**Background**

A regional education authority runs renewable-energy lessons for pupils aged eight and over. It buys class sets by public tender and needs a wooden solar-powered toy train, supplied as a kit, that runs on the floor without rails. Pupils build it, then see that light alone moves it. The train has a locomotive, a tender and four wagons.

**Goals**

- It starts in full sun and stops when shaded.
- The on-board supply is rated at 1 V and 0.3 W.
- It reaches at least 0.1 m/s on a smooth, level floor in full sun, with 10 g in each towed vehicle.
- A pupil can set it by hand to run left, straight or right. On a curve it stays inside a 1.2 m square.
- Pupils need only simple hand tools, with no wet glue and no soldering.
- A failed motor can be replaced without breaking any part.

**Constraints**

- Volume: 2,000 trains a year.
- Size: at most 650 mm long when coupled straight, 120 mm wide and 95 mm high.
- Mass: at most 250 g for the empty train.
- Handling: it survives a hand pressing with 50 N on the locomotive's bonnet, its cab roof or the floor of any towed vehicle, and a 30 N tug on the rearmost coupling.
- Environment: dry floors, indoors and outdoors.
- Safety: EN 71-1 and EN 71-3. Anything that a child handles must be free of lead as far as the trade can supply it.
- Price: at most €60 a kit, delivered. Tenderers choose their own processes and suppliers.

The designer's answer:

**What 0.3 W has to pull**

The supply is small, so drag comes first. I aim for 215 g empty. With 50 g of payload, the train weighs 2.6 N. Metal axles of 2 mm in wooden holes, at a friction of 0.3 under 25 mm wheels, drag 2.6 × 0.3 × 1/12.5 = 0.06 N. Curves cost more, because wheels fixed to a common axle must scrub.

The handling loads are far larger: 50 N is about twenty times the train's weight. They size the axles and couplings.

**One sheet for the whole train**

All 89 wooden pieces come from 3 mm plywood. Wood is about 140 g of the 215 g, so a 4 mm sheet would bring the train to about 260 g, over the limit.

At 2,000 trains a year, laser cutting needs no tooling and leaves sharp corners in 3 mm slots. A router's round cutter would need relief in every corner. Each piece must therefore be a flat outline. Most tabs are chamfered by 0.4 mm, and slots are 0.08 mm under the tab, so that the wood grips without glue. Holes that grip a rod or place the gears are drilled in jigs, because that fit and that spacing matter most.

**A flat roof that makes the power**

I buy the panel whole: 100 × 65 mm, 1 V and 300 mA, with two cells in series. The cells cover 2 × 21 × 78 = 3,276 mm², so 0.3 W in full sun asks for only 9% efficiency.

Tilting the panel by 30 degrees would add 65 × sin 30° = 32.5 mm of height and break the 95 mm limit. It would also favour one heading on a train that runs in circles. Lying flat and lengthwise, the panel would reach over the chimney and the tender's coupling. It therefore lies flat across the cab, 100 mm wide.

The panel feeds the motor directly. A capacitor would help through brief shade, but the train would then run on when it should stop.

**Sixteen to one, in two stages**

The motor is a stock 0.5 V solar type, 24.4 mm across, that gives 1 mN m at 300 mA. The straight run needs 0.06 N × 17.5 mm = 1.1 mN m at the driving axle. At full lock I estimate 4.4 mN m on a floor with a friction of 0.6, and 6.8 at 1.0, both still to be tested.

One 4 to 1 stage gives 1 × 4 × 0.8 = 3.2 mN m at stall, which isn't enough for the curve. Two such stages give 1 × 16 × 0.9 × 0.8 = 11.5 mN m. They use stock module 0.5 gears with 10 and 40 teeth, at centres of 12.6 mm.

At an estimated 1,200 rpm under load, the axle turns at 75 rpm. A 35 mm driving wheel then gives 0.14 m/s; a 25 mm wheel would give just under 0.1. The larger wheel also keeps the 21 mm gear 7 mm off the ground. A lobe on each side plate reaches 0.5 mm lower than the gear.

The motor and lay shaft share one upright plate, so one jig sets the first mesh. The side plate's jig sets the second.

**A front axle that stays where it is put**

The front axle sits in a carrier that swivels under the floor on an M3 screw. A wave washer holds it by friction. Fixed notches would allow only the courses cut into them. A carrier corner meets a side plate at 13 degrees each way, and marks on the floor show left, straight and right.

With 51 mm between the axles, the geometric radius is 51 / tan 13° = 221 mm. The front wheels stand 61 mm apart, so the outer one travels about 31% further than the inner. The left wheel therefore turns loose on its axle.

A bare 2 mm axle would reach 16.5 mm from the carrier's cheek to the wheel's middle. A push on the bonnet's edge, about 42 N on one wheel, would give 42 × 16.5 / 0.785 = 883 MPa, close to spring wire's 900. An aluminium tube, 4 mm outside and 2.4 mm inside, supports it almost to the wheels, at 42 × 16.5 / 5.47 = 127 MPa against about 240.

**Axles for a leaning child**

The axles are cut from the same 2 mm stainless spring wire as the hooks, and so is the lay shaft. The wire has to be bought straightened, which may cost more than brass rod. All axles but the front one run in 2.25 mm holes in the plywood. Wagon, tender and driving wheels press onto them.

A 50 N push in the middle of a wagon puts 12.5 N on each wheel. With 6.5 mm from the side plate's middle to the wheel's middle, the stress is 12.5 × 6.5 / 0.785 = 104 MPa, against a yield of about 360 MPa for hard-drawn brass and above 900 for the wire.

The tender has one axle, and its front rests on the locomotive's hook. That saves an axle and two wheels. Pressed in the middle, it puts 18 N on each wheel, and its wider track gives 18 × 9.5 / 0.785 = 218 MPa.

Brass would bear that, but not a push at a corner. Over one wheel of a wagon, about 43 N gives 43 × 6.5 / 0.785 = 356 MPa, which would leave brass no margin. On the cab roof's edge, one driving wheel takes up to 49 N: 49 × 5.55 / 0.785 = 346 MPa. The worst case, about 41 N on a tender wheel, gives 41 × 9.5 / 0.785 = 496 MPa. That would bend brass, but is little over half of what the wire bears.

**Six equal hooks**

Each vehicle trails a wire hook, and the next one drops a 3.5 mm eye over it. A 30 N tug acts 5.75 mm above a wagon hook's shank. A 3 mm square plywood peg would see 30 × 5.75 / 4.5 = 38 MPa, about what such wood bears. A 2 mm stainless spring wire sees 220 MPa in bending and 10 in tension, a small part of its strength.

The shank is pushed through the rear wall and a block ahead of it, which grip it over 6 mm. All six hooks are alike, with blunt ends.

**Leads, assembly and service**

Two 1 mm leads run from the terminals down outside the cab, over the sill, through two keyholes in the bulkhead and on to the motor. The keyholes take any pull off the solder at the motor; the terminals still need such relief. The workshop solders the leads and builds the drive.

The steering carrier is screwed under the floor. The drive then drops into the open floor from above. Rear plate, bulkhead and sides close round it, with the driving axle and its gear slid in before the left side. The front plate locks the sides. Hook, wheels, bonnet, roof and panel follow. The panel sits on two self-adhesive pads. End play is set with 0.5 mm card, since sheet thickness varies between batches.

To replace the motor, the panel's wing nuts are undone and the body is pulled apart in reverse. It is a long job, but no joint has to be cut.

**Check against the brief**

- Length, width and height: met, at 583, 100 and 82.7 mm, the last over the terminal screws.
- Mass: 215 g estimated; to be weighed.
- Supply of 1 V and 0.3 W: met by the panel's rating.
- Start in sun and stop in shade: direct wiring stores no energy, but the straight run needs only 1.1 of the 11.5 mN m, so bright shade may not stop it; both are to be tested.
- Speed with payload: 0.14 m/s estimated; to be tested.
- Three courses by hand: the carrier reaches all three; whether friction holds it there is to be tested. Staying inside 1.2 m: to be tested, since scrub will widen the 221 mm radius.
- Pupil assembly: no wet glue or soldering is needed; pushing every fit home with simple tools is to be tested. The fit of the slots must be tried on each batch of sheet, because 0.08 mm of grip is less than twice the laser's scatter.
- Motor replacement: to be tested, as the tabs must survive being pulled.
- 50 N push: to be tested. The axles hold in the middle and at the corners, with 496 MPa at worst against 900, but a press on the tender lifts the locomotive's nose, because only the locomotive's own 1.1 N of weight holds the hook up. The tender's front then sinks to the ground, and whether the coupling survives that is to be tested. On the bonnet's edge, the grip of the steering cheeks is to be tested. A hand on the cab roof meets the panel, so its cells must be tested too.
- 30 N tug: the wire holds even if pulled at the hook's very tip, with 30 × 11.5 / 0.785 = 439 MPa against 900; the wood's grip on it is to be tested.
- Dry floors, indoors and outdoors: to be tested, as damp air swells the wood and window glass dims the sun.
- Lead: the stainless wire has none added; the bought parts' certificates are to be checked.
- EN 71: missed, as the gears are open below and a finger can reach them. Before release, a cover must keep fingers out of them, from below and through the cab; its shape has to be worked out, as the gear leaves only 7 mm to the ground. The model has no gear cover yet. The rest is to be tested.
- Price and volume: not costed; the sum against €60 and the cutting time for 2,000 trains are to be worked out. The single sheet, the stock gears, motor and panel, and the common hook serve both.

Two more weak spots stay open. The wagon wheels are fixed to their axles, which keeps them simple but causes most of the drag in curves; if that stalls the train, one wheel on each axle must turn loose. The panel overhangs the wheels, so a press on its edge tips the locomotive; unless the buyer, still to be asked, leaves that edge out of the roof's 50 N, the panel must be narrower.

design.py (build123d, millimetres) builds the pieces and their assembly, and ends with product, the parts list, where each made piece names the folder of its shop programs. Its other words: bodies: what moves as one, the first standing still; joins: how the copies of a body hold; joints: a tree, each at 0 in the pose drawn; holds_by: the pair that keeps a setting, or hand, or load; lifts_off: kept on by its weight, or free to be pulled out; stops: copies that meet at the end of a range; couples: gears, screws, belts and cables; rolls: how it runs on the floor; cables: drawn only; order: each copy with the way it comes from, and how far; show: about six seconds of the product at work; along: threaded on before the wire is fixed; carries: the load of its use; yearly: how many are made in a year; spec: the ratings, loads, sizes and flows of such a product; drives: what moves each axis; tools: tool points with their payload. Part 1 of 2:

FILE: design.py
"""Solar toy train: a plywood locomotive, a tender and four wagons that push together without glue."""
import math

from build123d import *


# Plywood kit. Heights count from the ground; x runs forward, y to the left.
T = 3  # sheet; the slots are cut to each batch's measured thickness
GRIP = 0.08  # a slot is this much under its tab
PLAY = 0.3  # between cut edges that only guide or pass
LEAD_IN = 0.4  # chamfer on tabs and gear bores
TAB = 12
SHORT_TAB = 6
INSIDE = 21  # from the middle to a side's inner face, on every vehicle
OUTSIDE = INSIDE + T

# Wheels and axles
AXLE_D = 2
AXLE_CHAMFER = 0.3
RUNNING_HOLE = 2.25
SLIP_HOLE = 2.1  # drilled: the loose front wheel, and the lay shaft's outer end
PRESS_BORE = 1.9  # plywood that grips a plain rod; drilled, as it is too fine for the laser in this sheet
PUSH_BORE = 1.95  # of the stock gear and collars for 2 mm axles
END_PLAY = 0.5  # a side
WHEEL_D = 25
DRIVER_D = 35
AXLE_Z = WHEEL_D / 2
DRIVER_Z = DRIVER_D / 2
THRUST_WASHER = (5, 2.2, 0.8)  # PTFE, between a driving wheel and the side
DRIVER_Y = OUTSIDE + THRUST_WASHER[2] + END_PLAY / 2  # inner faces of the wheels
WAGON_WHEEL_Y = OUTSIDE + END_PLAY + T  # one spacer a side
TENDER_WHEEL_Y = WAGON_WHEEL_Y + T  # two: it stands on one axle, and has the wider track
COLLAR_D = 5.5
COLLAR_L = 1.5
SPACER_D = 7
TUBE = (4, 2.4)  # the front axle's tube: outside and bore
WAGON_AXLE_L = 2 * (WAGON_WHEEL_Y + T)
AXLE_L = 2 * (TENDER_WHEEL_Y + T)  # the tender's, and the locomotive's front axle
FRONT_WHEEL_Y = AXLE_L / 2 - COLLAR_L - T
DRIVING_AXLE_L = 2 * (DRIVER_Y + 2 * T + COLLAR_L)

# Locomotive body: x = 0 on the driving axle
TAIL_X = -16.5
NOSE_X = 78
SKIRT_Z = 15.5
SILL_Z = 45.5
BONNET_Z = 50.5
BONNET_X = 29.5  # its rear edge, between the cab's front posts
ROOF_Z = 77.5
CAB_X = (-11, 31)
WINDOW_X = (-4.5, 25.5)
WINDOW_TOP = 70
WINDOW_R = (5, 16)  # rear and front upper corners
NOTCH_X = 11  # takes the leads over the sill
NOTCH_R = 3
DECK_Z = 21.5  # underside of the floor
DECK_TAB = (41, 18)  # middle and length
DECK_TENON_Y = -9  # the floor's rear end sits in the rear plate
SKID_R = 11  # each side's lobe round the driving axle reaches below the gear
END_TABS_Z = (24.5, 36.5)
BONNET_TABS_X = (43, 63.5)
ROOF_TAB = 20
ROOF_OPENING = (32, 19)  # saves weight high up
CAB_MID = sum(CAB_X) / 2
BULKHEAD_X = 22.5
BULKHEAD_TAB_Z = 30.5
BULKHEAD_TOP = 43.5
FRONT_W = 57
FRONT_TOP = 64.5
ARCH_RISE = 22.5
SHOULDER_Z = 14.5
FOOT_Z = 7
FOOT_W = (55, 47)  # at its lower edge and at the shoulder
CHIMNEY_X = 63
CHIMNEY_H = 25.5
CHIMNEY_W = (10, 22.5, 26)  # foot, neck, lip
CHIMNEY_LIP = 2.5
CHIMNEY_TAB = 7

# Drive: a 300-size solar motor and two like stages of stock gears, 16 to 1
MODULE = 0.5
PINION_TEETH = 10
GEAR_TEETH = 40
STAGE = GEAR_TEETH / PINION_TEETH
PRESSURE_ANGLE = 20
BACKLASH = 0.04  # off each tooth
MESH_PLAY = 0.1  # the driving axle rides this far toward the lay shaft in its holes
CENTRES = MODULE * (PINION_TEETH + GEAR_TEETH) / 2 + MESH_PLAY
LAY_ANGLE = 25  # from the driving axle to the lay shaft, above straight ahead
MOTOR_ANGLE = -5  # from the lay shaft to the motor
SCREW_ANGLE = 90  # of the line through the motor's screws and tags
LAY_X = CENTRES * math.cos(math.radians(LAY_ANGLE))
LAY_Z = DRIVER_Z + CENTRES * math.sin(math.radians(LAY_ANGLE))
MOTOR_X = LAY_X + CENTRES * math.cos(math.radians(MOTOR_ANGLE))
MOTOR_Z = LAY_Z + CENTRES * math.sin(math.radians(MOTOR_ANGLE))
MOTOR_Y = 9  # the can's front face
MOTOR_D = 24.4
MOTOR_L = 12.3
MOTOR_CAP = 2.5
MOTOR_BOSS = (6, 1.2)
MOTOR_BOSS_HOLE = 6.1
MOTOR_SHAFT = (2, 8)
MOTOR_TAG_R = 8
MOTOR_TAG = (0.4, 2.4, 2.5)
MOTOR_SCREW_R = 8.5
MOTOR_THREAD = (2, 3)  # M2, and how deep a screw may enter
MOTOR_SCREW_L = 5  # enters the can by 1.2, well short of the rotor
MOTOR_SCREW_HOLE = 2.2
MOTOR_WASHER_T = 0.3
MOTOR_BACK_Y = MOTOR_Y - MOTOR_L
PLATE_Y = MOTOR_Y + T / 2  # the motor plate's middle plane
PLATE_TAB_X = 43  # its tab in the floor
PLATE_TOP = 39.5
BRIDGE_Z = 35  # the bulkhead's underside, over the can
BRIDGE_Y = (-14, 18)  # clear of the motor's leads and pinion
LAP_Z = (BRIDGE_Z + PLATE_TOP) / 2  # bulkhead and motor plate are halved into each other
LAY_SHAFT_L = OUTSIDE - END_PLAY - MOTOR_Y
PINION_W = 4
PINION_BORE = 1.97  # acetal, a thumb's push on the motor's plain shaft
GEAR_W = 2
GEAR_WEB = 1.2
GEAR_RIM_D = 16.5
GEAR_HUB = (5.5, 4)
LAY_BORE = 2.05
LAY_BOSS = (3.5, 1, 0.5)  # keep the lay gear's teeth off the plywood: across, and long at the plate and at the side
LAY_PINION_W = 5
LAY_GEAR_L = LAY_BOSS[1] + GEAR_W + LAY_PINION_W + LAY_BOSS[2]
LAY_GEAR_Y = (MOTOR_Y + T + INSIDE - LAY_GEAR_L) / 2
GEAR_Y = LAY_GEAR_Y + LAY_BOSS[1] + GEAR_W + 2 * END_PLAY
GEAR_BAY_X = 29  # front edge of the floor's opening for the gears
LEAD_WAY = (13, 27, -12)  # the floor's opening for the lower lead: rear, front and outer edge
BAY_R = 1.5

# Steering: the front axle swivels under the floor on a friction pivot
STEER_X = 51
LOCK = 13  # degrees each way
STEER = LOCK  # set for a left turn
SWIVEL_X = (-9, 20)
SWIVEL_R = 2
SWIVEL_W = 2 * ((INSIDE - SWIVEL_R - (SWIVEL_X[1] - SWIVEL_R) * math.sin(math.radians(LOCK))) / math.cos(math.radians(LOCK)) + SWIVEL_R)  # a front corner meets a side at full lock
SWIVEL_Z = DECK_Z - T
POINTER = (23, 6)
TICK = (3, 0.3, 0.3)  # course marks ahead of the pointer: length, width, depth
CHEEK_Y = 12.5
CHEEK_W = (18, 10)
CHEEK_FOOT_Z = 7.5
TUBE_SEAT = 3.9
AXLE_TUBE_L = 2 * FRONT_WHEEL_Y - END_PLAY
PIVOT_HOLE = 3.2
WASHER_T = 0.5
WAVE_GAP = 0.7  # the lock nut is set to leave the wave washer half its travel
PIVOT_SCREW_L = 12

# Solar roof: a stock 1 V panel, two cells in series under clear resin on an amber board
BOARD = (65, 100, 1.6)
BOARD_R = 3
BOARD_X = 9
PAD = (30, 10, 1)
PAD_Y = 15
BOARD_Z = ROOF_Z + PAD[2]
CELL = (21, 78, 0.5)
CELL_X = 12.5
CELL_Y = -4
FINGERS = 6
FINGER = (0.5, 0.1)
RIBBON = (2, 0.15)
RIBBON_FOOT = 2
TRACK_X = 28.5
TRACK_W = 1.5
BUS_END_Y = CELL_Y - CELL[1] / 2
SOLDER_SEAM = (8, 0.4)  # where a cell's ribbon meets its bus bar: length and height
TERMINAL_PAD = 6
TERMINAL_X = 13
TERMINAL_Y = 43
TERMINAL_HOLE = 3.2
TERMINAL_SCREW_L = 8
LOCK_WASHER_T = 0.8
TAG_T = 0.3
TAG_EYE = 10.5  # from the screw to the wire's eye
LEAD_D = 1
LEAD_BEND = 4
LEAD_Z = 43.5  # in the sill's notch
KEYHOLE = (2.4, 0.8)  # holds both leads in the bulkhead: eye and mouth
KEYHOLE_Y = 16
KEYHOLE_Z = 41

# Wagons: x = 0 in the middle
WAGON_L = 74
WAGON_SIDE_Z = (10, 34)
WAGON_CORNER_R = 6
WAGON_FLOOR_Z = 14.25
WAGON_TAB_PITCH = 25
WAGON_AXLE_X = 13.25
WAGON_LOBE_R = 4.5
WALL_X = 31
WALL_W = 28
WALL_TOP = 29.5
WALL_R = 1.5
TENDER_AXLE = (-15.5, 11)  # x and z in the tender's side
TENDER_TILT = 3.3  # its front rides on the bend of the locomotive's hook

# Couplings: a square wire hook, pushed through two sheets, and an eye in the next floor's tongue
HOOK_D = 2
HOOK_H = 11.5
HOOK_R = 4  # at the wire's centre
HOOK_BOSS = 6  # wood round the shank
HOOK_BLOCK = 9  # across the block that doubles the wall
HOOK_X = -53.5
HOOK_L = -HOOK_X - WALL_X + 1.5 * T  # the shank ends flush with a wagon's block
HOOK_Z = 10
EYE_X = 40.5
EYE_D = 3.5
TONGUE_W = 10
LOCO_HOOK_X = -31
LOCO_HOOK_Z = 17.1
BENDS = (-7.5, -16, -26, -45, -33.5)  # each vehicle against the one ahead
SWINGS = (52.5, 51, 51, 51, 51)  # each way from straight, until a corner meets the vehicle ahead

LOW = (Align.CENTER, Align.MIN)
UP = (Align.CENTER, Align.CENTER, Align.MIN)
DOWN = (Align.CENTER, Align.CENTER, Align.MAX)


def span(x0, x1, y0, y1):
    """A rectangle between its edges."""
    return Pos((x0 + x1) / 2, (y0 + y1) / 2) * Rectangle(x1 - x0, y1 - y0, mode=Mode.PRIVATE)


def tenon(width, height):
    """A tab's rectangle, its corners chamfered to lead it in."""
    with BuildSketch(mode=Mode.PRIVATE) as tab:
        Rectangle(width, height)
        chamfer(tab.vertices(), LEAD_IN)
    return tab.sketch


def corners(sketch, *places):
    """The sketch's corners at these places."""
    return [sketch.vertices().sort_by_distance((x, y, 0))[0] for x, y in places]


def make_loco_side():
    with BuildPart() as side:
        with BuildSketch():
            Polygon((TAIL_X, SKIRT_Z), (NOSE_X, SKIRT_Z), (NOSE_X, BONNET_Z), (CAB_X[1], BONNET_Z), (CAB_X[1], ROOF_Z - T),
                    (CAB_X[0], ROOF_Z - T), (CAB_X[0], SILL_Z), (TAIL_X, SILL_Z), align=None)
            with Locations(*[(NOSE_X, z) for z in END_TABS_Z]):
                add(tenon(2 * T, SHORT_TAB))
            with Locations((0, DRIVER_Z)):
                Circle(SKID_R)
                Circle(RUNNING_HOLE / 2, mode=Mode.SUBTRACT)
            with Locations((LAY_X, LAY_Z)):
                Circle(SLIP_HOLE / 2, mode=Mode.SUBTRACT)  # seat of the lay shaft, used on the left only; the driving wheel covers it
            with Locations(*[(x, BONNET_Z - T / 2) for x in BONNET_TABS_X]):
                Rectangle(TAB - GRIP, T, mode=Mode.SUBTRACT)
            with Locations((CAB_MID, ROOF_Z - T)):
                add(tenon(ROOF_TAB, 2 * T))
            with Locations((DECK_TAB[0], DECK_Z + T / 2)):
                Rectangle(DECK_TAB[1] - GRIP, T - GRIP, mode=Mode.SUBTRACT)
            with Locations(*[(CAB_X[0] - T / 2, z) for z in END_TABS_Z]):
                Rectangle(T - GRIP, SHORT_TAB - GRIP, mode=Mode.SUBTRACT)
            with Locations((BULKHEAD_X, BULKHEAD_TAB_Z)):
                Rectangle(T - GRIP, T - GRIP, mode=Mode.SUBTRACT)
        extrude(amount=T)
        with BuildSketch() as window:
            add(span(*WINDOW_X, SILL_Z, WINDOW_TOP))
            for x, radius in zip(WINDOW_X, WINDOW_R):
                fillet(corners(window, (x, WINDOW_TOP)), radius)
            with Locations((NOTCH_X, SILL_Z)):
                Circle(NOTCH_R)
        extrude(amount=T, mode=Mode.SUBTRACT)
    return side.part


def make_loco_floor():
    """Open for the drive, which drops in from above; the course marks are on the underside"""
    rear, front = (MOTOR_X + way * (MOTOR_D / 2 + END_PLAY) for way in (-1, 1))
    back, face = MOTOR_BACK_Y - END_PLAY, MOTOR_Y + T
    with BuildPart() as floor:
        with BuildSketch() as outline:
            add(span(CAB_X[0], NOSE_X, -INSIDE, INSIDE))
            with Locations((DECK_TAB[0], 0)):
                add(tenon(DECK_TAB[1], 2 * OUTSIDE))
            with Locations((CAB_X[0], DECK_TENON_Y)):
                add(tenon(2 * T, TAB))
            add(span(CAB_X[0], GEAR_BAY_X, MOTOR_Y - PLAY, INSIDE), mode=Mode.SUBTRACT)
            add(span(rear, front, back, face + PLAY), mode=Mode.SUBTRACT)
            add(span(*LEAD_WAY, back), mode=Mode.SUBTRACT)
            fillet(corners(outline, *[(x, LEAD_WAY[2]) for x in LEAD_WAY[:2]]), BAY_R)
            with Locations((PLATE_TAB_X, PLATE_Y)):
                Rectangle(SHORT_TAB - GRIP, T - GRIP, mode=Mode.SUBTRACT)
            with Locations((STEER_X, 0)):
                Circle(PIVOT_HOLE / 2, mode=Mode.SUBTRACT)
            with Locations((CHIMNEY_X, 0)):
                Rectangle(CHIMNEY_TAB - GRIP, T - GRIP, mode=Mode.SUBTRACT)
        extrude(amount=T)
        with BuildSketch():
            with Locations((STEER_X, 0)):
                with PolarLocations(POINTER[0] + TICK[0] / 2, 3, -LOCK, 2 * LOCK, endpoint=True):
                    Rectangle(*TICK[:2])
        extrude(amount=TICK[2], mode=Mode.SUBTRACT)
    return floor.part


def make_front_plate():
    spring_z = FRONT_TOP - ARCH_RISE
    with BuildPart() as front:
        with BuildSketch():
            with BuildLine():
                Polyline((-FRONT_W / 2, spring_z), (-FRONT_W / 2, SHOULDER_Z), (-FOOT_W[1] / 2, SHOULDER_Z), (-FOOT_W[0] / 2, FOOT_Z),
                         (FOOT_W[0] / 2, FOOT_Z), (FOOT_W[1] / 2, SHOULDER_Z), (FRONT_W / 2, SHOULDER_Z), (FRONT_W / 2, spring_z))
                haunch = ThreePointArc((FRONT_W / 2, spring_z), *arch_points()[:2])
                mirror(haunch, Plane.YZ)
                ThreePointArc(haunch @ 1, (0, FRONT_TOP), (-(haunch @ 1).X, (haunch @ 1).Y))
            make_face()
            with Locations(*[(way * (INSIDE + T / 2), z) for way in (-1, 1) for z in END_TABS_Z]):
                Rectangle(T - GRIP, SHORT_TAB - GRIP, mode=Mode.SUBTRACT)
        extrude(amount=T)
    return front.part


def arch_points():
    """Middle and end of the haunch of the front plate's three-centred arch."""
    half = FRONT_W / 2
    chord = math.hypot(half, ARCH_RISE)
    radius = (chord - half + ARCH_RISE) * chord / (2 * half)
    sweep_angle = math.atan2(half, ARCH_RISE)
    return [(half - radius + radius * math.cos(a), FRONT_TOP - ARCH_RISE + radius * math.sin(a)) for a in (sweep_angle / 2, sweep_angle)]


def make_rear_plate():
    """Closes the cab, carries the rear ends of the floor and the motor plate, and grips the hook's shank."""
    with BuildPart() as rear:
        with BuildSketch():
            add(span(-INSIDE, INSIDE, SKIRT_Z, SILL_Z))
            with Locations(*[(0, z) for z in END_TABS_Z]):
                add(tenon(2 * OUTSIDE, SHORT_TAB))
            with Locations((0, LOCO_HOOK_Z)):
                Circle(HOOK_BOSS)
                Circle(PRESS_BORE / 2, mode=Mode.SUBTRACT)
            with Locations((DECK_TENON_Y, DECK_Z + T / 2)):
                Rectangle(TAB - GRIP, T - GRIP, mode=Mode.SUBTRACT)
            with Locations((PLATE_Y, END_TABS_Z[0])):
                Rectangle(T - GRIP, SHORT_TAB - GRIP, mode=Mode.SUBTRACT)
        extrude(amount=T)
    return rear.part


def make_bulkhead():
    """Bridges the motor, locks its plate down and relieves the leads"""
    deck = DECK_Z + T
    lap = [PLATE_Y + way * (T - GRIP) / 2 for way in (-1, 1)]
    with BuildPart() as bulkhead:
        with BuildSketch() as outline:
            add(span(-INSIDE, INSIDE, deck, BULKHEAD_TOP))
            with Locations((0, BULKHEAD_TAB_Z)):
                add(tenon(2 * OUTSIDE, T))
            add(span(*BRIDGE_Y, deck, BRIDGE_Z), mode=Mode.SUBTRACT)
            add(span(BRIDGE_Y[1], INSIDE, deck, BULKHEAD_TAB_Z - T), mode=Mode.SUBTRACT)  # over the gears' bay it hangs in the side
            add(span(*lap, deck, LAP_Z), mode=Mode.SUBTRACT)
            fillet(corners(outline, *[(y, BRIDGE_Z) for y in BRIDGE_Y]), BAY_R)
            chamfer(corners(outline, *[(y, BRIDGE_Z) for y in lap]), LEAD_IN)
            with Locations((-KEYHOLE_Y, KEYHOLE_Z), (KEYHOLE_Y, KEYHOLE_Z)):
                Circle(KEYHOLE[0] / 2, mode=Mode.SUBTRACT)
                Rectangle(KEYHOLE[1], BULKHEAD_TOP - KEYHOLE_Z, align=LOW, mode=Mode.SUBTRACT)
        extrude(amount=T)
    return bulkhead.part


def make_motor_plate():
    """Carries the motor and the lay shaft. It stands on the floor, tabbed into that and the rear plate, under the bulkhead"""
    deck, front = DECK_Z + T, PLATE_TAB_X + SHORT_TAB / 2 + T
    arm = [END_TABS_Z[0] + way * SHORT_TAB / 2 for way in (-1, 1)]  # passes over the driving axle
    lap = [BULKHEAD_X + way * (T - GRIP) / 2 for way in (-1, 1)]
    crown = [BULKHEAD_X + way * 1.5 * T for way in (-1, 1)]
    with BuildPart() as plate:
        with BuildSketch() as outline:
            Polygon((CAB_X[0], arm[0]), (0, arm[0]), (MOTOR_X - MOTOR_SCREW_R, MOTOR_Z - MOTOR_SCREW_R), (MOTOR_X, deck), (front, deck), (front, deck + T),
                    (crown[1], PLATE_TOP), (crown[0], PLATE_TOP), (0, arm[1]), (CAB_X[0], arm[1]), align=None)
            with Locations((CAB_X[0], END_TABS_Z[0])):
                add(tenon(2 * T, SHORT_TAB))
            with Locations((PLATE_TAB_X, deck)):
                add(tenon(SHORT_TAB, 2 * (T - PLAY)))
            add(span(*lap, LAP_Z, PLATE_TOP), mode=Mode.SUBTRACT)
            chamfer(corners(outline, *[(x, PLATE_TOP) for x in lap]), LEAD_IN)
            with Locations((MOTOR_X, MOTOR_Z)):
                Circle(MOTOR_D / 2)
                Circle(MOTOR_BOSS_HOLE / 2, mode=Mode.SUBTRACT)  # centres the boss of a 300 motor, and lets its pinion through
                with PolarLocations(MOTOR_SCREW_R, 2, SCREW_ANGLE):
                    Circle(MOTOR_SCREW_HOLE / 2, mode=Mode.SUBTRACT)  # its two M2 screws
            with Locations((LAY_X, LAY_Z)):
                Circle(PRESS_BORE / 2, mode=Mode.SUBTRACT)
        extrude(amount=T)
    return plate.part


def make_bonnet():
    with BuildPart() as bonnet:
        with BuildSketch():
            add(span(BONNET_X, NOSE_X, -INSIDE, INSIDE))
            with Locations(*[(x, 0) for x in BONNET_TABS_X]):
                add(tenon(TAB, 2 * OUTSIDE))
            with Locations((CHIMNEY_X, 0)):
                Rectangle(CHIMNEY_W[0] - GRIP, T - GRIP, mode=Mode.SUBTRACT)
        extrude(amount=T)
    return bonnet.part


def chimney_outline():
    foot, neck, lip = (w / 2 for w in CHIMNEY_W)
    half = [(foot, 0), (neck, CHIMNEY_H - CHIMNEY_LIP), (lip, CHIMNEY_H - CHIMNEY_LIP), (lip, CHIMNEY_H)]
    return half + [(-x, y) for x, y in reversed(half)]


def make_chimney_plate():
    """Stands lengthwise in the bonnet, slotted from above."""
    stem = BONNET_Z - DECK_Z - T
    with BuildPart() as plate:
        with BuildSketch():
            Polygon(*chimney_outline(), align=None)
            with Locations((0, (T - stem) / 2)):
                add(tenon(CHIMNEY_W[0], stem + T))  # the stem pins the bonnet to the floor
            with Locations((0, -stem)):
                add(tenon(CHIMNEY_TAB, 2 * (T - PLAY)))
            with Locations((0, CHIMNEY_H / 2)):
                Rectangle(T - GRIP, CHIMNEY_H, align=LOW, mode=Mode.SUBTRACT)
        extrude(amount=T)
    return plate.part


def make_chimney_cross():
    """Straddles the chimney plate, slotted from below."""
    with BuildPart() as plate:
        with BuildSketch():
            Polygon(*chimney_outline(), align=None)
            Rectangle(T - GRIP, CHIMNEY_H / 2, align=LOW, mode=Mode.SUBTRACT)
        extrude(amount=T)
    return plate.part


def make_roof():
    """Ties the cab's posts together and carries the panel"""
    with BuildPart() as roof:
        with BuildSketch():
            RectangleRounded(CAB_X[1] - CAB_X[0], 2 * (OUTSIDE + T), T)
            with GridLocations(0, 2 * INSIDE + T, 1, 2):
                Rectangle(ROOF_TAB - GRIP, T - GRIP, mode=Mode.SUBTRACT)
            RectangleRounded(*ROOF_OPENING, T, mode=Mode.SUBTRACT)
        extrude(amount=T)
    return roof.part


def make_swivel():
    """Carries the front axle; it is turned by hand until its pointer meets a course mark"""
    with BuildPart() as swivel:
        with BuildSketch():
            with Locations((sum(SWIVEL_X) / 2, 0)):
                RectangleRounded(SWIVEL_X[1] - SWIVEL_X[0], SWIVEL_W, SWIVEL_R)
            with Locations((POINTER[0] / 2, 0)):
                SlotOverall(*POINTER)
            with GridLocations(0, 2 * CHEEK_Y, 1, 2):
                Rectangle(TAB - GRIP, T - GRIP, mode=Mode.SUBTRACT)
            Circle(PIVOT_HOLE / 2, mode=Mode.SUBTRACT)
        extrude(amount=T)
    return swivel.part


def make_cheek():
    """Holds the front axle's tube; its tab ends short of the floor"""
    top, bottom = (w / 2 for w in CHEEK_W)
    with BuildPart() as cheek:
        with BuildSketch() as outline:
            Polygon((-bottom, CHEEK_FOOT_Z), (bottom, CHEEK_FOOT_Z), (top, SWIVEL_Z), (-top, SWIVEL_Z), align=None)
            fillet(outline.vertices().group_by(Axis.Y)[0], T)
            with Locations((0, SWIVEL_Z)):
                add(tenon(TAB, 2 * (T - PLAY)))
            with Locations((0, AXLE_Z)):
                Circle(TUBE_SEAT / 2, mode=Mode.SUBTRACT)
        extrude(amount=T)
    return cheek.part


def ring(outside, bore, thickness):
    with BuildPart() as part:
        with BuildSketch():
            Circle(outside / 2)
            Circle(bore / 2, mode=Mode.SUBTRACT)
        extrude(amount=thickness)
    return part.part


def make_wheel():
    return ring(WHEEL_D, PRESS_BORE, T)


def make_loose_wheel():
    return ring(WHEEL_D, SLIP_HOLE, T)  # turns on the front axle, so that the steered wheels roll at their own speeds


def make_driving_disc():
    return ring(DRIVER_D, PRESS_BORE, T)  # two make a driving wheel


def make_collar():
    return ring(COLLAR_D, PUSH_BORE, COLLAR_L)


def make_thrust_washer():
    return ring(*THRUST_WASHER)


def make_spacer():
    return ring(SPACER_D, RUNNING_HOLE, T)  # keeps a wheel off the side


def make_axle_tube():
    """Bears the front axle right out to its wheels; it is pressed through both cheeks"""
    with BuildPart() as tube:
        Cylinder(TUBE[0] / 2, AXLE_TUBE_L)
        chamfer(tube.edges().filter_by(GeomType.CIRCLE), AXLE_CHAMFER)
        Cylinder(TUBE[1] / 2, AXLE_TUBE_L, mode=Mode.SUBTRACT)
    return tube.part


def straight_wire(length):
    with BuildPart() as rod:
        Cylinder(AXLE_D / 2, length)
        chamfer(rod.edges().filter_by(GeomType.CIRCLE), AXLE_CHAMFER)
    return rod.part


def make_driving_axle():
    return straight_wire(DRIVING_AXLE_L)


def make_axle():
    return straight_wire(AXLE_L)


def make_wagon_axle():
    return straight_wire(WAGON_AXLE_L)


def make_lay_shaft():
    return straight_wire(LAY_SHAFT_L)  # stands still between the motor plate and the left side


def spur_outline(teeth):
    """Involute teeth, the first on +x."""
    pressure = math.radians(PRESSURE_ANGLE)
    pitch = MODULE * teeth / 2
    base, tip, root = pitch * math.cos(pressure), pitch + MODULE, pitch - 1.25 * MODULE
    thickness = MODULE * math.pi / 2 - BACKLASH

    def flank(radius, way, tooth):
        roll = math.acos(min(base / radius, 1))
        half = thickness / (2 * pitch) + math.tan(pressure) - pressure - math.tan(roll) + roll
        return polar(radius, tooth * 2 * math.pi / teeth + way * half)

    foot = root + MODULE / 4  # the rounded root ends here
    start = max(base, foot)
    radii = [start + (tip - start) * (k / 4) ** 1.5 for k in range(5)]
    with BuildSketch() as outline:
        with BuildLine():
            for tooth in range(teeth):
                for way in (-1, 1):
                    Spline([flank(r, way, tooth) for r in radii])
                    if foot < base:
                        Line(flank(foot, way, tooth), flank(base, way, tooth))
                RadiusArc(flank(tip, -1, tooth), flank(tip, 1, tooth), -tip)
                ThreePointArc(flank(foot, 1, tooth), polar(root, (2 * tooth + 1) * math.pi / teeth), flank(foot, -1, tooth + 1))
        make_face()
    return outline.sketch


def polar(radius, angle):
    return radius * math.cos(angle), radius * math.sin(angle)


def make_pinion():
    """Stock acetal pinion, a push fit on the motor's 2 mm shaft"""
    teeth = spur_outline(PINION_TEETH)
    with BuildPart() as pinion:
        extrude(teeth, PINION_W, dir=(0, 0, 1))
        Cylinder(PINION_BORE / 2, PINION_W, align=UP, mode=Mode.SUBTRACT)
        Cone(PINION_BORE / 2 + LEAD_IN / 2, PINION_BORE / 2, LEAD_IN, align=UP, mode=Mode.SUBTRACT)
    return pinion.part


def gear_wheel():
    """Rim and web of a stock moulded wheel."""
    teeth = spur_outline(GEAR_TEETH)
    recess, hub, rim = (GEAR_W - GEAR_WEB) / 2, GEAR_HUB[0] / 2 + END_PLAY, GEAR_RIM_D / 2
    with BuildPart() as wheel:
        extrude(teeth, GEAR_W, dir=(0, 0, 1))
        with BuildSketch(Plane.XZ):
            Polygon((hub, 0), (rim, 0), (rim - recess, recess), (hub + recess, recess), align=None)
            Polygon((hub + recess, GEAR_W - recess), (rim - recess, GEAR_W - recess), (rim, GEAR_W), (hub, GEAR_W), align=None)
        revolve(axis=Axis.Z, mode=Mode.SUBTRACT)
    return wheel.part


def make_gear():
    """Stock red acetal gear, a push fit on the 2 mm driving axle. The crown of its rim stands in the cab."""
    wheel = gear_wheel()
    with BuildPart() as gear:
        add(wheel)
        Cylinder(GEAR_HUB[0] / 2, GEAR_HUB[1], align=UP)
        Cylinder(PUSH_BORE / 2, GEAR_HUB[1], align=UP, mode=Mode.SUBTRACT)
        Cone(PUSH_BORE / 2 + LEAD_IN / 2, PUSH_BORE / 2, LEAD_IN, align=UP, mode=Mode.SUBTRACT)
    return gear.part


def make_lay_gear():
    """Stock nylon double gear, wheel and pinion in one; it runs on the 2 mm lay shaft"""
    wheel, teeth = gear_wheel(), spur_outline(PINION_TEETH)
    with BuildPart() as gear:
        with Locations((0, 0, LAY_BOSS[1])):
            add(wheel)
        extrude(Pos(0, 0, LAY_BOSS[1] + GEAR_W) * teeth, LAY_PINION_W, dir=(0, 0, 1))
        Cylinder(LAY_BOSS[0] / 2, LAY_GEAR_L, align=UP)
        Cylinder(LAY_BORE / 2, LAY_GEAR_L, align=UP, mode=Mode.SUBTRACT)
        Cone(LAY_BORE / 2 + LEAD_IN / 2, LAY_BORE / 2, LEAD_IN, align=UP, mode=Mode.SUBTRACT)
    return gear.part


def truck_side(axles):
    with BuildPart() as side:
        with BuildSketch() as outline:
            add(span(-WAGON_L / 2, WAGON_L / 2, *WAGON_SIDE_Z))
            fillet(outline.vertices().group_by(Axis.Y)[-1], WAGON_CORNER_R)
            with Locations(*axles):
                Circle(WAGON_LOBE_R)
                Circle(RUNNING_HOLE / 2, mode=Mode.SUBTRACT)
            with Locations((0, WAGON_FLOOR_Z + T / 2)):
                with GridLocations(WAGON_TAB_PITCH, 0, 3, 1):
                    Rectangle(TAB - GRIP, T - GRIP, mode=Mode.SUBTRACT)
        extrude(amount=T)
    return side.part


def make_wagon_side():
    return truck_side([(-WAGON_AXLE_X, AXLE_Z), (WAGON_AXLE_X, AXLE_Z)])


def make_tender_side():
    return truck_side([TENDER_AXLE])


def truck_floor(opening):
    with BuildPart() as floor:
        with BuildSketch():
            Rectangle(WAGON_L, 2 * INSIDE)
            with GridLocations(WAGON_TAB_PITCH, 0, 3, 1):
                add(tenon(TAB, 2 * OUTSIDE))
            SlotCenterPoint((WAGON_L / 2, 0), (EYE_X, 0), TONGUE_W)
            with Locations((EYE_X, 0)):
                Circle(EYE_D / 2, mode=Mode.SUBTRACT)
            with GridLocations(2 * WALL_X, 0, 2, 1):
                Rectangle(T - GRIP, TAB - GRIP, mode=Mode.SUBTRACT)
            if opening:
                Circle(opening / 2, mode=Mode.SUBTRACT)
        extrude(amount=T)
    return floor.part


def make_wagon_floor():
    return truck_floor(WHEEL_D)  # the opening is a wheel's size


def make_tender_floor():
    return truck_floor(0)


def truck_wall(foot_z, bore):
    with BuildPart() as wall:
        with BuildSketch() as outline:
            add(span(-WALL_W / 2, WALL_W / 2, WAGON_FLOOR_Z + T, WALL_TOP))
            fillet(outline.vertices().group_by(Axis.Y)[-1], WALL_R)
            add(span(-TAB / 2, TAB / 2, foot_z, WAGON_FLOOR_Z + T))
            fillet(outline.vertices().group_by(Axis.Y)[0], T if bore else LEAD_IN)
            if bore:
                with Locations((0, HOOK_Z)):
                    Circle(bore / 2, mode=Mode.SUBTRACT)
        extrude(amount=T)
    return wall.part


def make_front_wall():
    return truck_wall(WAGON_FLOOR_Z, 0)


def make_rear_wall():
    return truck_wall(HOOK_Z - HOOK_BOSS, PRESS_BORE)  # its tab runs on under the floor and grips the hook's shank


def make_hook_block():
    """Doubles the wall's grip on the hook's shank, and bears on the floor's underside when the hook is pulled"""
    with BuildPart() as block:
        with BuildSketch() as outline:
            with Locations((0, WAGON_FLOOR_Z - HOOK_Z - HOOK_BLOCK / 2)):
                Rectangle(HOOK_BLOCK, HOOK_BLOCK)
            fillet(outline.vertices().group_by(Axis.Y)[0], T)
            Circle(PRESS_BORE / 2, mode=Mode.SUBTRACT)
        extrude(amount=T)
    return block.part


def make_hook():
    """Wire with two blunt ends: the shank runs along +x, the leg stands on the z axis."""
    with BuildPart() as hook:
        with BuildLine():
            FilletPolyline((HOOK_L, 0, 0), (0, 0, 0), (0, 0, HOOK_H), radius=HOOK_R)
        with BuildSketch(Plane.YZ.offset(HOOK_L)):
            Circle(HOOK_D / 2)
        sweep()
        chamfer(hook.faces().filter_by(GeomType.PLANE).edges(), AXLE_CHAMFER)
    return hook.part


def make_panel_board():
    with BuildPart() as board:
        with BuildSketch():
            RectangleRounded(*BOARD[:2], BOARD_R)
            with Locations((-TERMINAL_X, TERMINAL_Y), (TERMINAL_X, TERMINAL_Y)):
                Circle(TERMINAL_HOLE / 2, mode=Mode.SUBTRACT)
        extrude(amount=BOARD[2])
    return board.part


def make_cell():
    """Silicon cell: the back is plus, the fingers on its face are minus."""
    with BuildPart() as cell:
        Box(*CELL, align=UP)
        Box(CELL[0] / 2, *RIBBON, align=(Align.MIN, Align.CENTER, Align.MIN), mode=Mode.SUBTRACT)  # the back ribbon lies here
        with BuildSketch(Plane.XY.offset(CELL[2])):
            with GridLocations(CELL[0] / (FINGERS + 1), 0, FINGERS, 1):
                Rectangle(FINGER[0], CELL[1] - 2)
            Rectangle(CELL[0], RIBBON[0], mode=Mode.SUBTRACT)
        extrude(amount=FINGER[1])
    return cell.part


def make_ribbon():
    """Crosses its cell and steps down to the board behind it."""
    edge, top, t = -CELL[0] / 2, CELL[2], RIBBON[1]
    step = edge - top
    with BuildPart() as ribbon:
        with BuildSketch(Plane.XZ):
            underside = [(edge - RIBBON_FOOT, 0), (step, 0), (edge, top), (-edge, top)]
            Polygon(*underside, (-edge, top + t), (edge - t / 2, top + t), (step - t / 2, t), (edge - RIBBON_FOOT, t), align=None)
        extrude(amount=RIBBON[0] / 2, both=True)
    return ribbon.part


def make_back_ribbon():
    """Comes out ahead from under its cell, to the next cell's ribbon or the front bus bar."""
    with BuildPart() as ribbon:
        with BuildSketch():
            add(span(0, CELL[0] / 2 + RIBBON_FOOT, -RIBBON[0] / 2, RIBBON[0] / 2))
        extrude(amount=RIBBON[1])
    return ribbon.part


def make_bus_bar():
    """Lacquered copper, from a cell along the rim to the bare ring of its terminal; turned over, it serves the other cell."""
    inner, outer, end = TRACK_X - TRACK_W / 2, TRACK_X + TRACK_W / 2, TERMINAL_Y + TRACK_W / 2
    with BuildPart() as bar:
        with BuildSketch():
            add(span(inner, outer, BUS_END_Y, end))
            add(span(TERMINAL_X, outer, end - TRACK_W, end))
            add(span(CELL_X + CELL[0] / 2 + RIBBON_FOOT, outer, CELL_Y - RIBBON[0] / 2, CELL_Y + RIBBON[0] / 2))
            with Locations((TERMINAL_X, TERMINAL_Y)):
                Circle(TERMINAL_PAD / 2)
                Circle(TERMINAL_HOLE / 2, mode=Mode.SUBTRACT)
        extrude(amount=RIBBON[1] / 2, both=True)
    return bar.part


def make_solder_seam():
    with BuildPart() as seam:
        with BuildSketch():
            SlotOverall(SOLDER_SEAM[0], TRACK_W, rotation=90)
        extrude(amount=SOLDER_SEAM[1])
        fillet(seam.edges().group_by(Axis.Z)[-1], 0.75 * SOLDER_SEAM[1])
    return seam.part


def make_pad():
    with BuildPart() as pad:
        Box(*PAD, align=UP)
    return pad.part


def make_motor():
    """300-size can: its front lies on z = 0, threads and tags on the x axis"""
    with BuildPart() as motor:
        Cylinder(MOTOR_D / 2, MOTOR_L - MOTOR_CAP, align=DOWN)
        fillet(motor.faces().sort_by(Axis.Z)[-1].edges(), 0.9)
        Cylinder(MOTOR_D / 2 - 0.5, MOTOR_L, align=DOWN)  # end cap
        Cylinder(MOTOR_BOSS[0] / 2, MOTOR_BOSS[1], align=UP)
        Cylinder(MOTOR_SHAFT[0] / 2 + 0.02, 2 * MOTOR_BOSS[1] + 2, mode=Mode.SUBTRACT)
        with Locations((0, 0, -MOTOR_L)):
            Cylinder(MOTOR_BOSS[0] / 2, MOTOR_BOSS[1], align=DOWN)  # rear bearing
            with GridLocations(2 * MOTOR_TAG_R, 0, 2, 1):
                Box(*MOTOR_TAG, align=DOWN)
        with GridLocations(2 * MOTOR_SCREW_R, 0, 2, 1):
            Cylinder(MOTOR_THREAD[0] / 2, MOTOR_THREAD[1], align=DOWN, mode=Mode.SUBTRACT)
    return motor.part


def make_motor_shaft():
    inside = MOTOR_BOSS[1] + 0.9
    with BuildPart() as shaft:
        with Locations((0, 0, -inside)):
            Cylinder(MOTOR_SHAFT[0] / 2, MOTOR_SHAFT[1] + inside, align=UP)
        chamfer(shaft.edges().group_by(Axis.Z)[-1], 0.2)
    return shaft.part


def pan_screw(d, length, head_d, head_h):
    """ISO 7045."""
    with BuildPart() as screw:
        Cylinder(head_d / 2, head_h, align=UP)
        fillet(screw.edges().group_by(Axis.Z)[-1], 0.55 * head_h)
        Cylinder(d / 2, length, align=DOWN)
        chamfer(screw.edges().group_by(Axis.Z)[0], 0.12 * d)
        with Locations((0, 0, head_h)):
            with PolarLocations(0, 2, angular_range=180):
                Box(head_d / 2, d / 5, 0.55 * head_h, align=DOWN, mode=Mode.SUBTRACT)
    return screw.part


def make_terminal_screw():
    return pan_screw(3, TERMINAL_SCREW_L, 5.6, 2.4)


def make_motor_screw():
    return pan_screw(2, MOTOR_SCREW_L, 4, 1.6)


def make_pivot_screw():
    """ISO 4017 M3: a spanner holds it from behind, over the axle's tube."""
    with BuildPart() as screw:
        with BuildSketch():
            RegularPolygon(5.5 / 2, 6, major_radius=False)
        extrude(amount=2)
        Cylinder(1.5, PIVOT_SCREW_L, align=DOWN)
        chamfer(screw.edges().group_by(Axis.Z)[0], 0.35)
    return screw.part


def make_washer():
    return ring(7, 3.2, WASHER_T)  # ISO 7089 M3


def make_wave_washer():
    return ring(7, 3.2, WASHER_T)  # DIN 137 M3, drawn flat


def make_motor_washer():
    return ring(5, 2.2, MOTOR_WASHER_T)  # ISO 7089 M2


def make_motor_wave_washer():
    return ring(5, 2.2, WASHER_T)  # DIN 137 M2, drawn flat


def make_lock_washer():
    """DIN 127 M3, pressed flat."""
    with BuildPart() as washer:
        add(ring(6.2, 3.6, LOCK_WASHER_T))
        with Locations(Location((3.1, 0, LOCK_WASHER_T / 2), (30, 0, 0))):
            Box(3.1, 0.25, 4 * LOCK_WASHER_T, mode=Mode.SUBTRACT)
    return washer.part


def make_lock_nut():
    """ISO 10511 M3."""
    with BuildPart() as nut:
        with BuildSketch():
            RegularPolygon(5.5 / 2, 6, major_radius=False)
        extrude(amount=2.4)
        Cylinder(2.6, 4, align=UP)
        chamfer(nut.edges().group_by(Axis.Z)[-1], 0.4)
        Cylinder(1.5, 4, align=UP, mode=Mode.SUBTRACT)
    return nut.part


def make_wing_nut():
    """DIN 315 M3."""
    with BuildPart() as nut:
        with BuildSketch(Plane.XZ) as wings:
            Polygon((2.6, 1.2), (7.5, 4.2), (7.5, 7.8), (4.5, 7.8), (2, 3.9), (2, 1.2), align=None)
            fillet(wings.vertices().group_by(Axis.Y)[-1], 1.2)
            mirror(about=Plane.YZ)
        extrude(amount=0.6, both=True)
        Cone(3, 2.4, 3.9, align=UP)
        Cylinder(1.5, 3.9, align=UP, mode=Mode.SUBTRACT)
    return nut.part


def make_solder_tag():
    with BuildPart() as tag:
        with BuildSketch():
            Circle(2.75)
            SlotCenterPoint((TAG_EYE / 2, 0), (TAG_EYE, 0), 3)
            Circle(TERMINAL_HOLE / 2, mode=Mode.SUBTRACT)
            with Locations((TAG_EYE, 0)):
                Circle(0.7, mode=Mode.SUBTRACT)
        extrude(amount=TAG_T)
    return tag.part


def lengthwise(y, x=0, z=0):
    """An upright plate along the vehicle, its middle plane at y."""
    return Pos(x, y + T / 2, z) * Rot(90, 0, 0)


def crosswise(x, z=0):
    """An upright plate across the vehicle, its middle plane at x."""
    return Pos(x - T / 2, 0, z) * Plane.YZ.location


def outward(x, y, z):
    """A round piece whose z axis points across the vehicle, away from its middle."""
    return Pos(x, y, z) * Rot(-90 if y >= 0 else 90, 0, 0)


def coupled_train():
    """Where the tender and the wagons stand, each with its eye over the hook ahead."""
    eye_z = WAGON_FLOOR_Z + T / 2
    tilt = Pos(TENDER_AXLE[0], 0, AXLE_Z) * Rot(0, -TENDER_TILT, 0) * Pos(-TENDER_AXLE[0], 0, -TENDER_AXLE[1])
    places, pins, hook, heading = [], [], Vector(LOCO_HOOK_X, 0, 0), 0
    for bend, stance in zip(BENDS, [tilt] + [Location()] * len(WAGONS)):
        heading += bend
        eye = (stance * Pos(EYE_X, 0, eye_z)).position
        places.append(Pos(hook.X, hook.Y, 0) * Rot(0, 0, heading) * Pos(-eye.X, 0, 0) * stance)
        pins.append((hook.X, hook.Y, eye.Z))
        hook = (places[-1] * Pos(HOOK_X, 0, eye_z)).position
    return places, pins

SIDES = (-1, 1)  # right, left
WAGONS = (1, 2, 3, 4)
TRUCKS, PINS = coupled_train()
TENDER = TRUCKS[0]
BOGIE = Pos(STEER_X, 0, 0) * Rot(0, 0, STEER)
PANEL = Pos(BOARD_X, 0, BOARD_Z)
FACE = PANEL * Pos(0, 0, BOARD[2])
CELLS = [Pos(way * CELL_X, CELL_Y) for way in SIDES]  # on the board's face: rear, front
BUS_BARS = [Pos(0, 0, RIBBON[1] / 2) * Rot(0, turn, 0) for turn in (180, 0)]
SEAMS = [Pos(way * TRACK_X, CELL_Y, RIBBON[1]) for way in SIDES]
MOTOR = outward(MOTOR_X, MOTOR_Y, MOTOR_Z) * Rot(0, 0, 180 - SCREW_ANGLE)
LAY_TURN = LAY_ANGLE + 180 / PINION_TEETH  # each pinion meets a tooth with a gap
PINION_TURN = MOTOR_ANGLE + 180 / PINION_TEETH - STAGE * (LAY_TURN - MOTOR_ANGLE)
MOTOR_SCREWS = [MOTOR * Pos(way * MOTOR_SCREW_R, 0, T) for way in SIDES]  # upper, lower
TENDER_AXLE_PLACE = TENDER * Pos(TENDER_AXLE[0], 0, TENDER_AXLE[1])
WAGON_AXLES = [wagon * Pos(x, 0, AXLE_Z) for wagon in TRUCKS[1:] for x in (WAGON_AXLE_X, -WAGON_AXLE_X)]

if __name__ == "__main__":
    loco_side, cheek, wheel, driving_disc, collar = make_loco_side(), make_cheek(), make_wheel(), make_driving_disc(), make_collar()
    wagon_side, tender_side, wagon_floor = make_wagon_side(), make_tender_side(), make_wagon_floor()
    front_wall, rear_wall, hook, axle, spacer = make_front_wall(), make_rear_wall(), make_hook(), make_axle(), make_spacer()
    cell, ribbon, pad, terminal_screw = make_cell(), make_ribbon(), make_pad(), make_terminal_screw()
    solder_tag, lock_washer, wing_nut, washer, block = make_solder_tag(), make_lock_washer(), make_wing_nut(), make_washer(), make_hook_block()
    motor_screw, motor_washer, motor_wave_washer = make_motor_screw(), make_motor_washer(), make_motor_wave_washer()
    thrust_washer, wagon_axle, bus_bar, solder_seam, back_ribbon = make_thrust_washer(), make_wagon_axle(), make_bus_bar(), make_solder_seam(), make_back_ribbon()
    side_y = INSIDE + T / 2
    assembly = Compound(children=[
        Pos(0, 0, DECK_Z) * make_loco_floor(),  # Loco floor-1
        *[lengthwise(way * side_y) * loco_side for way in SIDES],  # Loco side
        crosswise(NOSE_X + T / 2) * make_front_plate(),  # Front plate-1
        crosswise(CAB_X[0] - T / 2) * make_rear_plate(),  # Rear plate-1
        crosswise(BULKHEAD_X) * make_bulkhead(),  # Bulkhead-1
        Pos(0, 0, BONNET_Z - T) * make_bonnet(),  # Bonnet-1
        lengthwise(0, CHIMNEY_X, BONNET_Z) * make_chimney_plate(),  # Chimney plate-1
        crosswise(CHIMNEY_X, BONNET_Z) * make_chimney_cross(),  # Chimney cross-1
        Pos(CAB_MID, 0, ROOF_Z - T) * make_roof(),  # Roof-1
        lengthwise(PLATE_Y) * make_motor_plate(),  # Motor plate-1
        MOTOR * make_motor(),  # Motor-1
        MOTOR * make_motor_shaft(),  # Motor shaft-1
        *[place * motor_washer for place in MOTOR_SCREWS],  # Motor washer
        *[place * Pos(0, 0, MOTOR_WASHER_T) * motor_wave_washer for place in MOTOR_SCREWS],  # Motor wave washer
        *[place * Pos(0, 0, MOTOR_WASHER_T + WASHER_T) * motor_screw for place in MOTOR_SCREWS],  # Motor screw
        outward(MOTOR_X, MOTOR_Y + MOTOR_SHAFT[1] - PINION_W, MOTOR_Z) * Rot(0, 0, -PINION_TURN) * make_pinion(),  # Pinion-1
        outward(LAY_X, MOTOR_Y + LAY_SHAFT_L / 2, LAY_Z) * make_lay_shaft(),  # Lay shaft-1
        outward(LAY_X, LAY_GEAR_Y, LAY_Z) * Rot(0, 0, -LAY_TURN) * make_lay_gear(),  # Lay gear-1
        outward(0, GEAR_Y, DRIVER_Z) * Rot(0, 0, -LAY_ANGLE) * make_gear(),  # Gear-1
        outward(0, 0, DRIVER_Z) * make_driving_axle(),  # Driving axle-1
        *[outward(0, way * (DRIVER_Y - THRUST_WASHER[2]), DRIVER_Z) * thrust_washer for way in SIDES],  # Thrust washer
        *[outward(0, way * (DRIVER_Y + layer), DRIVER_Z) * driving_disc for way in SIDES for layer in (0, T)],  # Driving disc
        *[outward(0, way * (DRIVER_Y + 2 * T), DRIVER_Z) * collar for way in SIDES],  # Collar
        BOGIE * Pos(0, 0, SWIVEL_Z) * make_swivel(),  # Swivel-1
        *[BOGIE * lengthwise(way * CHEEK_Y) * cheek for way in SIDES],  # Cheek
        BOGIE * outward(0, 0, AXLE_Z) * make_axle_tube(),  # Axle tube-1
        Pos(STEER_X, 0, SWIVEL_Z - WASHER_T) * Rot(180, 0, 0) * make_pivot_screw(),  # Pivot screw-1
        *[Pos(STEER_X, 0, z) * washer for z in (SWIVEL_Z - WASHER_T, DECK_Z + T)],  # Washer
        Pos(STEER_X, 0, DECK_Z + T + WASHER_T) * make_wave_washer(),  # Wave washer-1
        Pos(STEER_X, 0, DECK_Z + T + WASHER_T + WAVE_GAP) * make_lock_nut(),  # Lock nut-1
        BOGIE * outward(0, 0, AXLE_Z) * axle,  # Axle-1
        BOGIE * outward(0, -FRONT_WHEEL_Y, AXLE_Z) * wheel,  # Wheel-1
        BOGIE * outward(0, FRONT_WHEEL_Y - END_PLAY / 4, AXLE_Z) * make_loose_wheel(),  # Loose wheel-1
        *[BOGIE * outward(0, way * (FRONT_WHEEL_Y + T), AXLE_Z) * collar for way in SIDES],  # Collar
        *[Pos(CAB_MID, way * PAD_Y, ROOF_Z) * pad for way in SIDES],  # Adhesive pad
        PANEL * make_panel_board(),  # Panel board-1
        *[FACE * place * cell for place in CELLS],  # Solar cell
        *[FACE * place * ribbon for place in CELLS],  # Ribbon
        *[FACE * place * back_ribbon for place in CELLS],  # Back ribbon
        *[FACE * place * bus_bar for place in BUS_BARS],  # Bus bar
        *[FACE * place * solder_seam for place in SEAMS],  # Solder seam
        *[FACE * Pos(way * TERMINAL_X, TERMINAL_Y, RIBBON[1]) * terminal_screw for way in SIDES],  # Terminal screw
        *[PANEL * Pos(way * TERMINAL_X, TERMINAL_Y, -TAG_T) * Rot(0, 0, -90) * solder_tag for way in SIDES],  # Solder tag
        *[PANEL * Pos(way * TERMINAL_X, TERMINAL_Y, -TAG_T - LOCK_WASHER_T) * lock_washer for way in SIDES],  # Lock washer
        *[PANEL * Pos(way * TERMINAL_X, TERMINAL_Y, -TAG_T - LOCK_WASHER_T) * Rot(180, 0, 0) * wing_nut for way in SIDES],  # Wing nut
        TENDER * Pos(0, 0, WAGON_FLOOR_Z) * make_tender_floor(),  # Tender floor-1
        *[TENDER * lengthwise(way * side_y) * tender_side for way in SIDES],  # Tender side
        *[truck * crosswise(WALL_X) * front_wall for truck in TRUCKS],  # Front wall
        *[truck * crosswise(-WALL_X) * rear_wall for truck in TRUCKS],  # Rear wall
        *[truck * Pos(HOOK_X, 0, HOOK_Z) * hook for truck in TRUCKS],  # Hook
        *[truck * crosswise(T - WALL_X, HOOK_Z) * block for truck in TRUCKS],  # Hook block
        Pos(LOCO_HOOK_X, 0, LOCO_HOOK_Z) * hook,  # Hook-6
        crosswise(CAB_X[0] + T / 2, LOCO_HOOK_Z) * block,  # Hook block-6
        *[wagon * Pos(0, 0, WAGON_FLOOR_Z) * wagon_floor for wagon in TRUCKS[1:]],  # Wagon floor
        *[wagon * lengthwise(way * side_y) * wagon_side for wagon in TRUCKS[1:] for way in SIDES],  # Wagon side
        TENDER_AXLE_PLACE * outward(0, 0, 0) * axle,  # Axle-2
        *[place * outward(0, 0, 0) * wagon_axle for place in WAGON_AXLES],  # Wagon axle
        *[TENDER_AXLE_PLACE * outward(0, way * (TENDER_WHEEL_Y - layer), 0) * spacer for layer in (2 * T, T) for way in SIDES],  # Spacer
        *[place * outward(0, way * (WAGON_WHEEL_Y - T), 0) * spacer for place in WAGON_AXLES for way in SIDES],  # Spacer
        *[TENDER_AXLE_PLACE * outward(0, way * TENDER_WHEEL_Y, 0) * wheel for way in SIDES],  # Wheel
        *[place * outward(0, way * WAGON_WHEEL_Y, 0) * wheel for place in WAGON_AXLES for way in SIDES],  # Wheel
    ])


def copies(piece, *numbers):
    return [f"{piece}-{n}" for n in numbers]


def pair(piece, n):
    """The right and the left copy of the n-th pair."""
    return copies(piece, 2 * n - 1, 2 * n)


def pressed(these, into):
    return [[one, other, "press"] for one in these for other in into]


def point(place, x=0, y=0, z=0):
    return list((place * Pos(x, y, z)).position)


def way_of(place, x, y, z):
    """A direction of a vehicle, in the train's frame."""
    return list((place * Pos(x, y, z)).position - place.position)


def put(copy, place, direction, travel):
    return {"put": [copy], "from": way_of(place, *direction), "travel": travel}


LOCO = Location()
ABOVE, BELOW, AHEAD, BEHIND, RIGHT, LEFT = (0, 0, 1), (0, 0, -1), (1, 0, 0), (-1, 0, 0), (0, -1, 0), (0, 1, 0)
TRUCK_NAMES = ["tender"] + [f"wagon {n}" for n in WAGONS]
TRUCK_FLOORS = ["Tender floor-1"] + copies("Wagon floor", *WAGONS)
TRUCK_SIDES = [pair("Tender side", 1)] + [pair("Wagon side", n) for n in WAGONS]
CARRIERS = [("front axle", "bogie"), ("tender axle", "tender")] + [(f"wagon {n} {end} axle", f"wagon {n}") for n in WAGONS for end in ("front", "rear")]
# Free wheelsets: name, the body that carries it, place, axle, pressed wheels, spacers
WHEELSETS = [(*CARRIERS[0], BOGIE * Pos(0, 0, AXLE_Z), "Axle-1", ["Wheel-1"], []),
             (*CARRIERS[1], TENDER_AXLE_PLACE, "Axle-2", copies("Wheel", 2, 3), copies("Spacer", 1, 2, 3, 4)),
             *[(*carrier, place, f"Wagon axle-{n}", copies("Wheel", 2 * n + 2, 2 * n + 3), pair("Spacer", n + 2))
               for n, (carrier, place) in enumerate(zip(CARRIERS[2:], WAGON_AXLES), 1)]]


def both_ends(pieces, place, travel):
    return [put(copy, place, side, travel) for copy, side in zip(pieces, (RIGHT, LEFT) * len(pieces))]


def wheelset_steps(body):
    steps = []
    for _, carrier, place, rod, wheels, spacers in WHEELSETS:
        if carrier == body:
            steps += [put(rod, place, RIGHT, 70), *both_ends(spacers, place, 25), *both_ends(wheels, place, 12)]
    return steps


def truck_steps(k):
    place = TRUCKS[k]
    steps = [{"put": [TRUCK_FLOORS[k]]}, put(f"Front wall-{k + 1}", place, ABOVE, 10), put(f"Rear wall-{k + 1}", place, ABOVE, 20),
             *both_ends(TRUCK_SIDES[k], place, 10), put(f"Hook block-{k + 1}", place, BELOW, 12), put(f"Hook-{k + 1}", place, BEHIND, 20),
             *wheelset_steps(TRUCK_NAMES[k])]
    return [{"group": TRUCK_NAMES[k], "steps": steps}, put("@" + TRUCK_NAMES[k], LOCO, ABOVE, 20)]


def steer(course, seconds):
    """The front wheels turn against each other as the course is set."""
    return {"move": {"steering": course - STEER, "loose wheel": round((STEER - course) * (2 * FRONT_WHEEL_Y + T) / AXLE_Z)}, "seconds": seconds}


def pull_away(turns, seconds, stages):
    """The locomotive runs straight ahead, and each vehicle swings in behind its hook."""
    arms = [(EYE_X - TENDER_AXLE[0], TENDER_AXLE[0] - HOOK_X)] + [(EYE_X, -HOOK_X)] * len(WAGONS)
    headings = [math.radians(sum(BENDS[:k + 1])) for k in range(len(BENDS))]
    rolled, moves, step = [0.0] * len(BENDS), [], turns * math.pi * DRIVER_D / stages / 50
    for stage in range(1, stages + 1):
        for _ in range(50):
            pull, toward = step, 0.0
            for k, (ahead, behind) in enumerate(arms):
                along, turn = pull * math.cos(toward - headings[k]), pull * math.sin(toward - headings[k]) / ahead
                pull, toward = math.hypot(along, turn * behind), headings[k] + math.atan2(-turn * behind, along)
                headings[k] += turn
                rolled[k] += math.degrees(along / AXLE_Z)
        move = {"driving axle": 360 * turns * stage / stages}
        for k, (own, ahead) in enumerate(zip(headings, [0] + headings)):
            move[f"coupling {k + 1}"] = round(math.degrees(own - ahead) - BENDS[k], 1)
        move.update({name: round(rolled[TRUCK_NAMES.index(carrier)]) for name, carrier in CARRIERS[2:]})
        moves.append({"move": move, "seconds": seconds / stages, "steady": True})
    return moves


def lead(way, finish, *last):
    """From a terminal's tag down outside the cab's left rear post, in at the notch, out and back through the bulkhead's keyholes, and down to the motor."""
    x, y, apart = BOARD_X + way * TERMINAL_X, TERMINAL_Y - TAG_EYE + LEAD_D, way * 0.6 * LEAD_D
    post_x, wall_y = (CAB_X[0] + WINDOW_X[0]) / 2 + apart, OUTSIDE + LEAD_BEND + apart
    near, far, grip_y = BULKHEAD_X - T / 2, BULKHEAD_X + T / 2, KEYHOLE_Y + apart
    under_roof = [([along, y, BOARD_Z - LEAD_BEND], BEHIND) for along in (x - LEAD_BEND, post_x + 2 * LEAD_BEND)] if way > 0 else []
    points = [([x, y, BOARD_Z - TAG_T], BELOW), *under_roof, ([post_x, wall_y, SILL_Z], BELOW),
              ([NOTCH_X - 2 * LEAD_BEND, wall_y, LEAD_Z - LEAD_BEND], AHEAD),
              *[([NOTCH_X + apart, across, LEAD_Z], RIGHT) for across in (OUTSIDE, INSIDE)],
              *[([along, grip_y, KEYHOLE_Z], AHEAD) for along in (near, far)],
              *[([far + LEAD_BEND + apart, side * (KEYHOLE_Y - LEAD_BEND), KEYHOLE_Z], RIGHT) for side in (1, -1)],
              *[([along, -grip_y, KEYHOLE_Z], BEHIND) for along in (far, near)], *last]
    return {"d": LEAD_D, "finish": finish, "through": [["locomotive", at, direction] for at, direction in points]}


def to_tag(way):
    """A lead's way down behind the bulkhead and forward under it, onto the motor's upper (-1) or lower (1) tag."""
    x, y, z = point(MOTOR, way * MOTOR_TAG_R, 0, -MOTOR_L - MOTOR_TAG[2])
    behind = BULKHEAD_X - T / 2 - LEAD_BEND - (way + 1) * LEAD_D
    down = ([behind, LEAD_D - KEYHOLE_Y, KEYHOLE_Z - LEAD_BEND - LEAD_D], BELOW)
    through_floor = [([behind + LEAD_D, y - LEAD_BEND, height], BELOW) for height in (DECK_Z + T, z + LEAD_BEND)] if z < DECK_Z else []
    return down, *through_floor, ([x - LEAD_BEND, y - LEAD_BEND, z], AHEAD), ([x, y, z], LEFT)


def panel_part(material, finish, grams):
    return {"bought": PANEL_NAME, "material": material, "finish": finish, "grams": grams}


def plywood(*names):
    return {name: {"folder": name.lower().replace(" ", "_"), "material": "plywood", "finish": "plywood"} for name in names}


def spring_wire(*names):
    """One 2 mm wire serves the hooks and, bought straightened, the axles: brass would bend under a push at a corner."""
    return {name: {"folder": name.lower().replace(" ", "_"), "material": "stainless spring steel 301", "finish": "stainless steel"} for name in names}


def stock_gear(kind, bore, material, finish, grams):
    return {"bought": f"model {kind}, module {MODULE}, bore {bore}, {material}", "material": material, "finish": finish, "grams": grams}


MOTOR_NAME = "solar DC motor 300, 0.5 V, starts at 25 mA, 1 mN m at 300 mA"
PANEL_NAME = "small solar panel 1 V 300 mA, 0.3 W, 100 x 65, epoxy, with two M3 terminal holes"
PANEL_PARTS = ["Panel board-1", *[copy for piece in ("Solar cell", "Ribbon", "Back ribbon", "Bus bar", "Solder seam") for copy in pair(piece, 1)]]

product = {
    "name": "Solar toy train in plywood",
    "yearly": 2000,
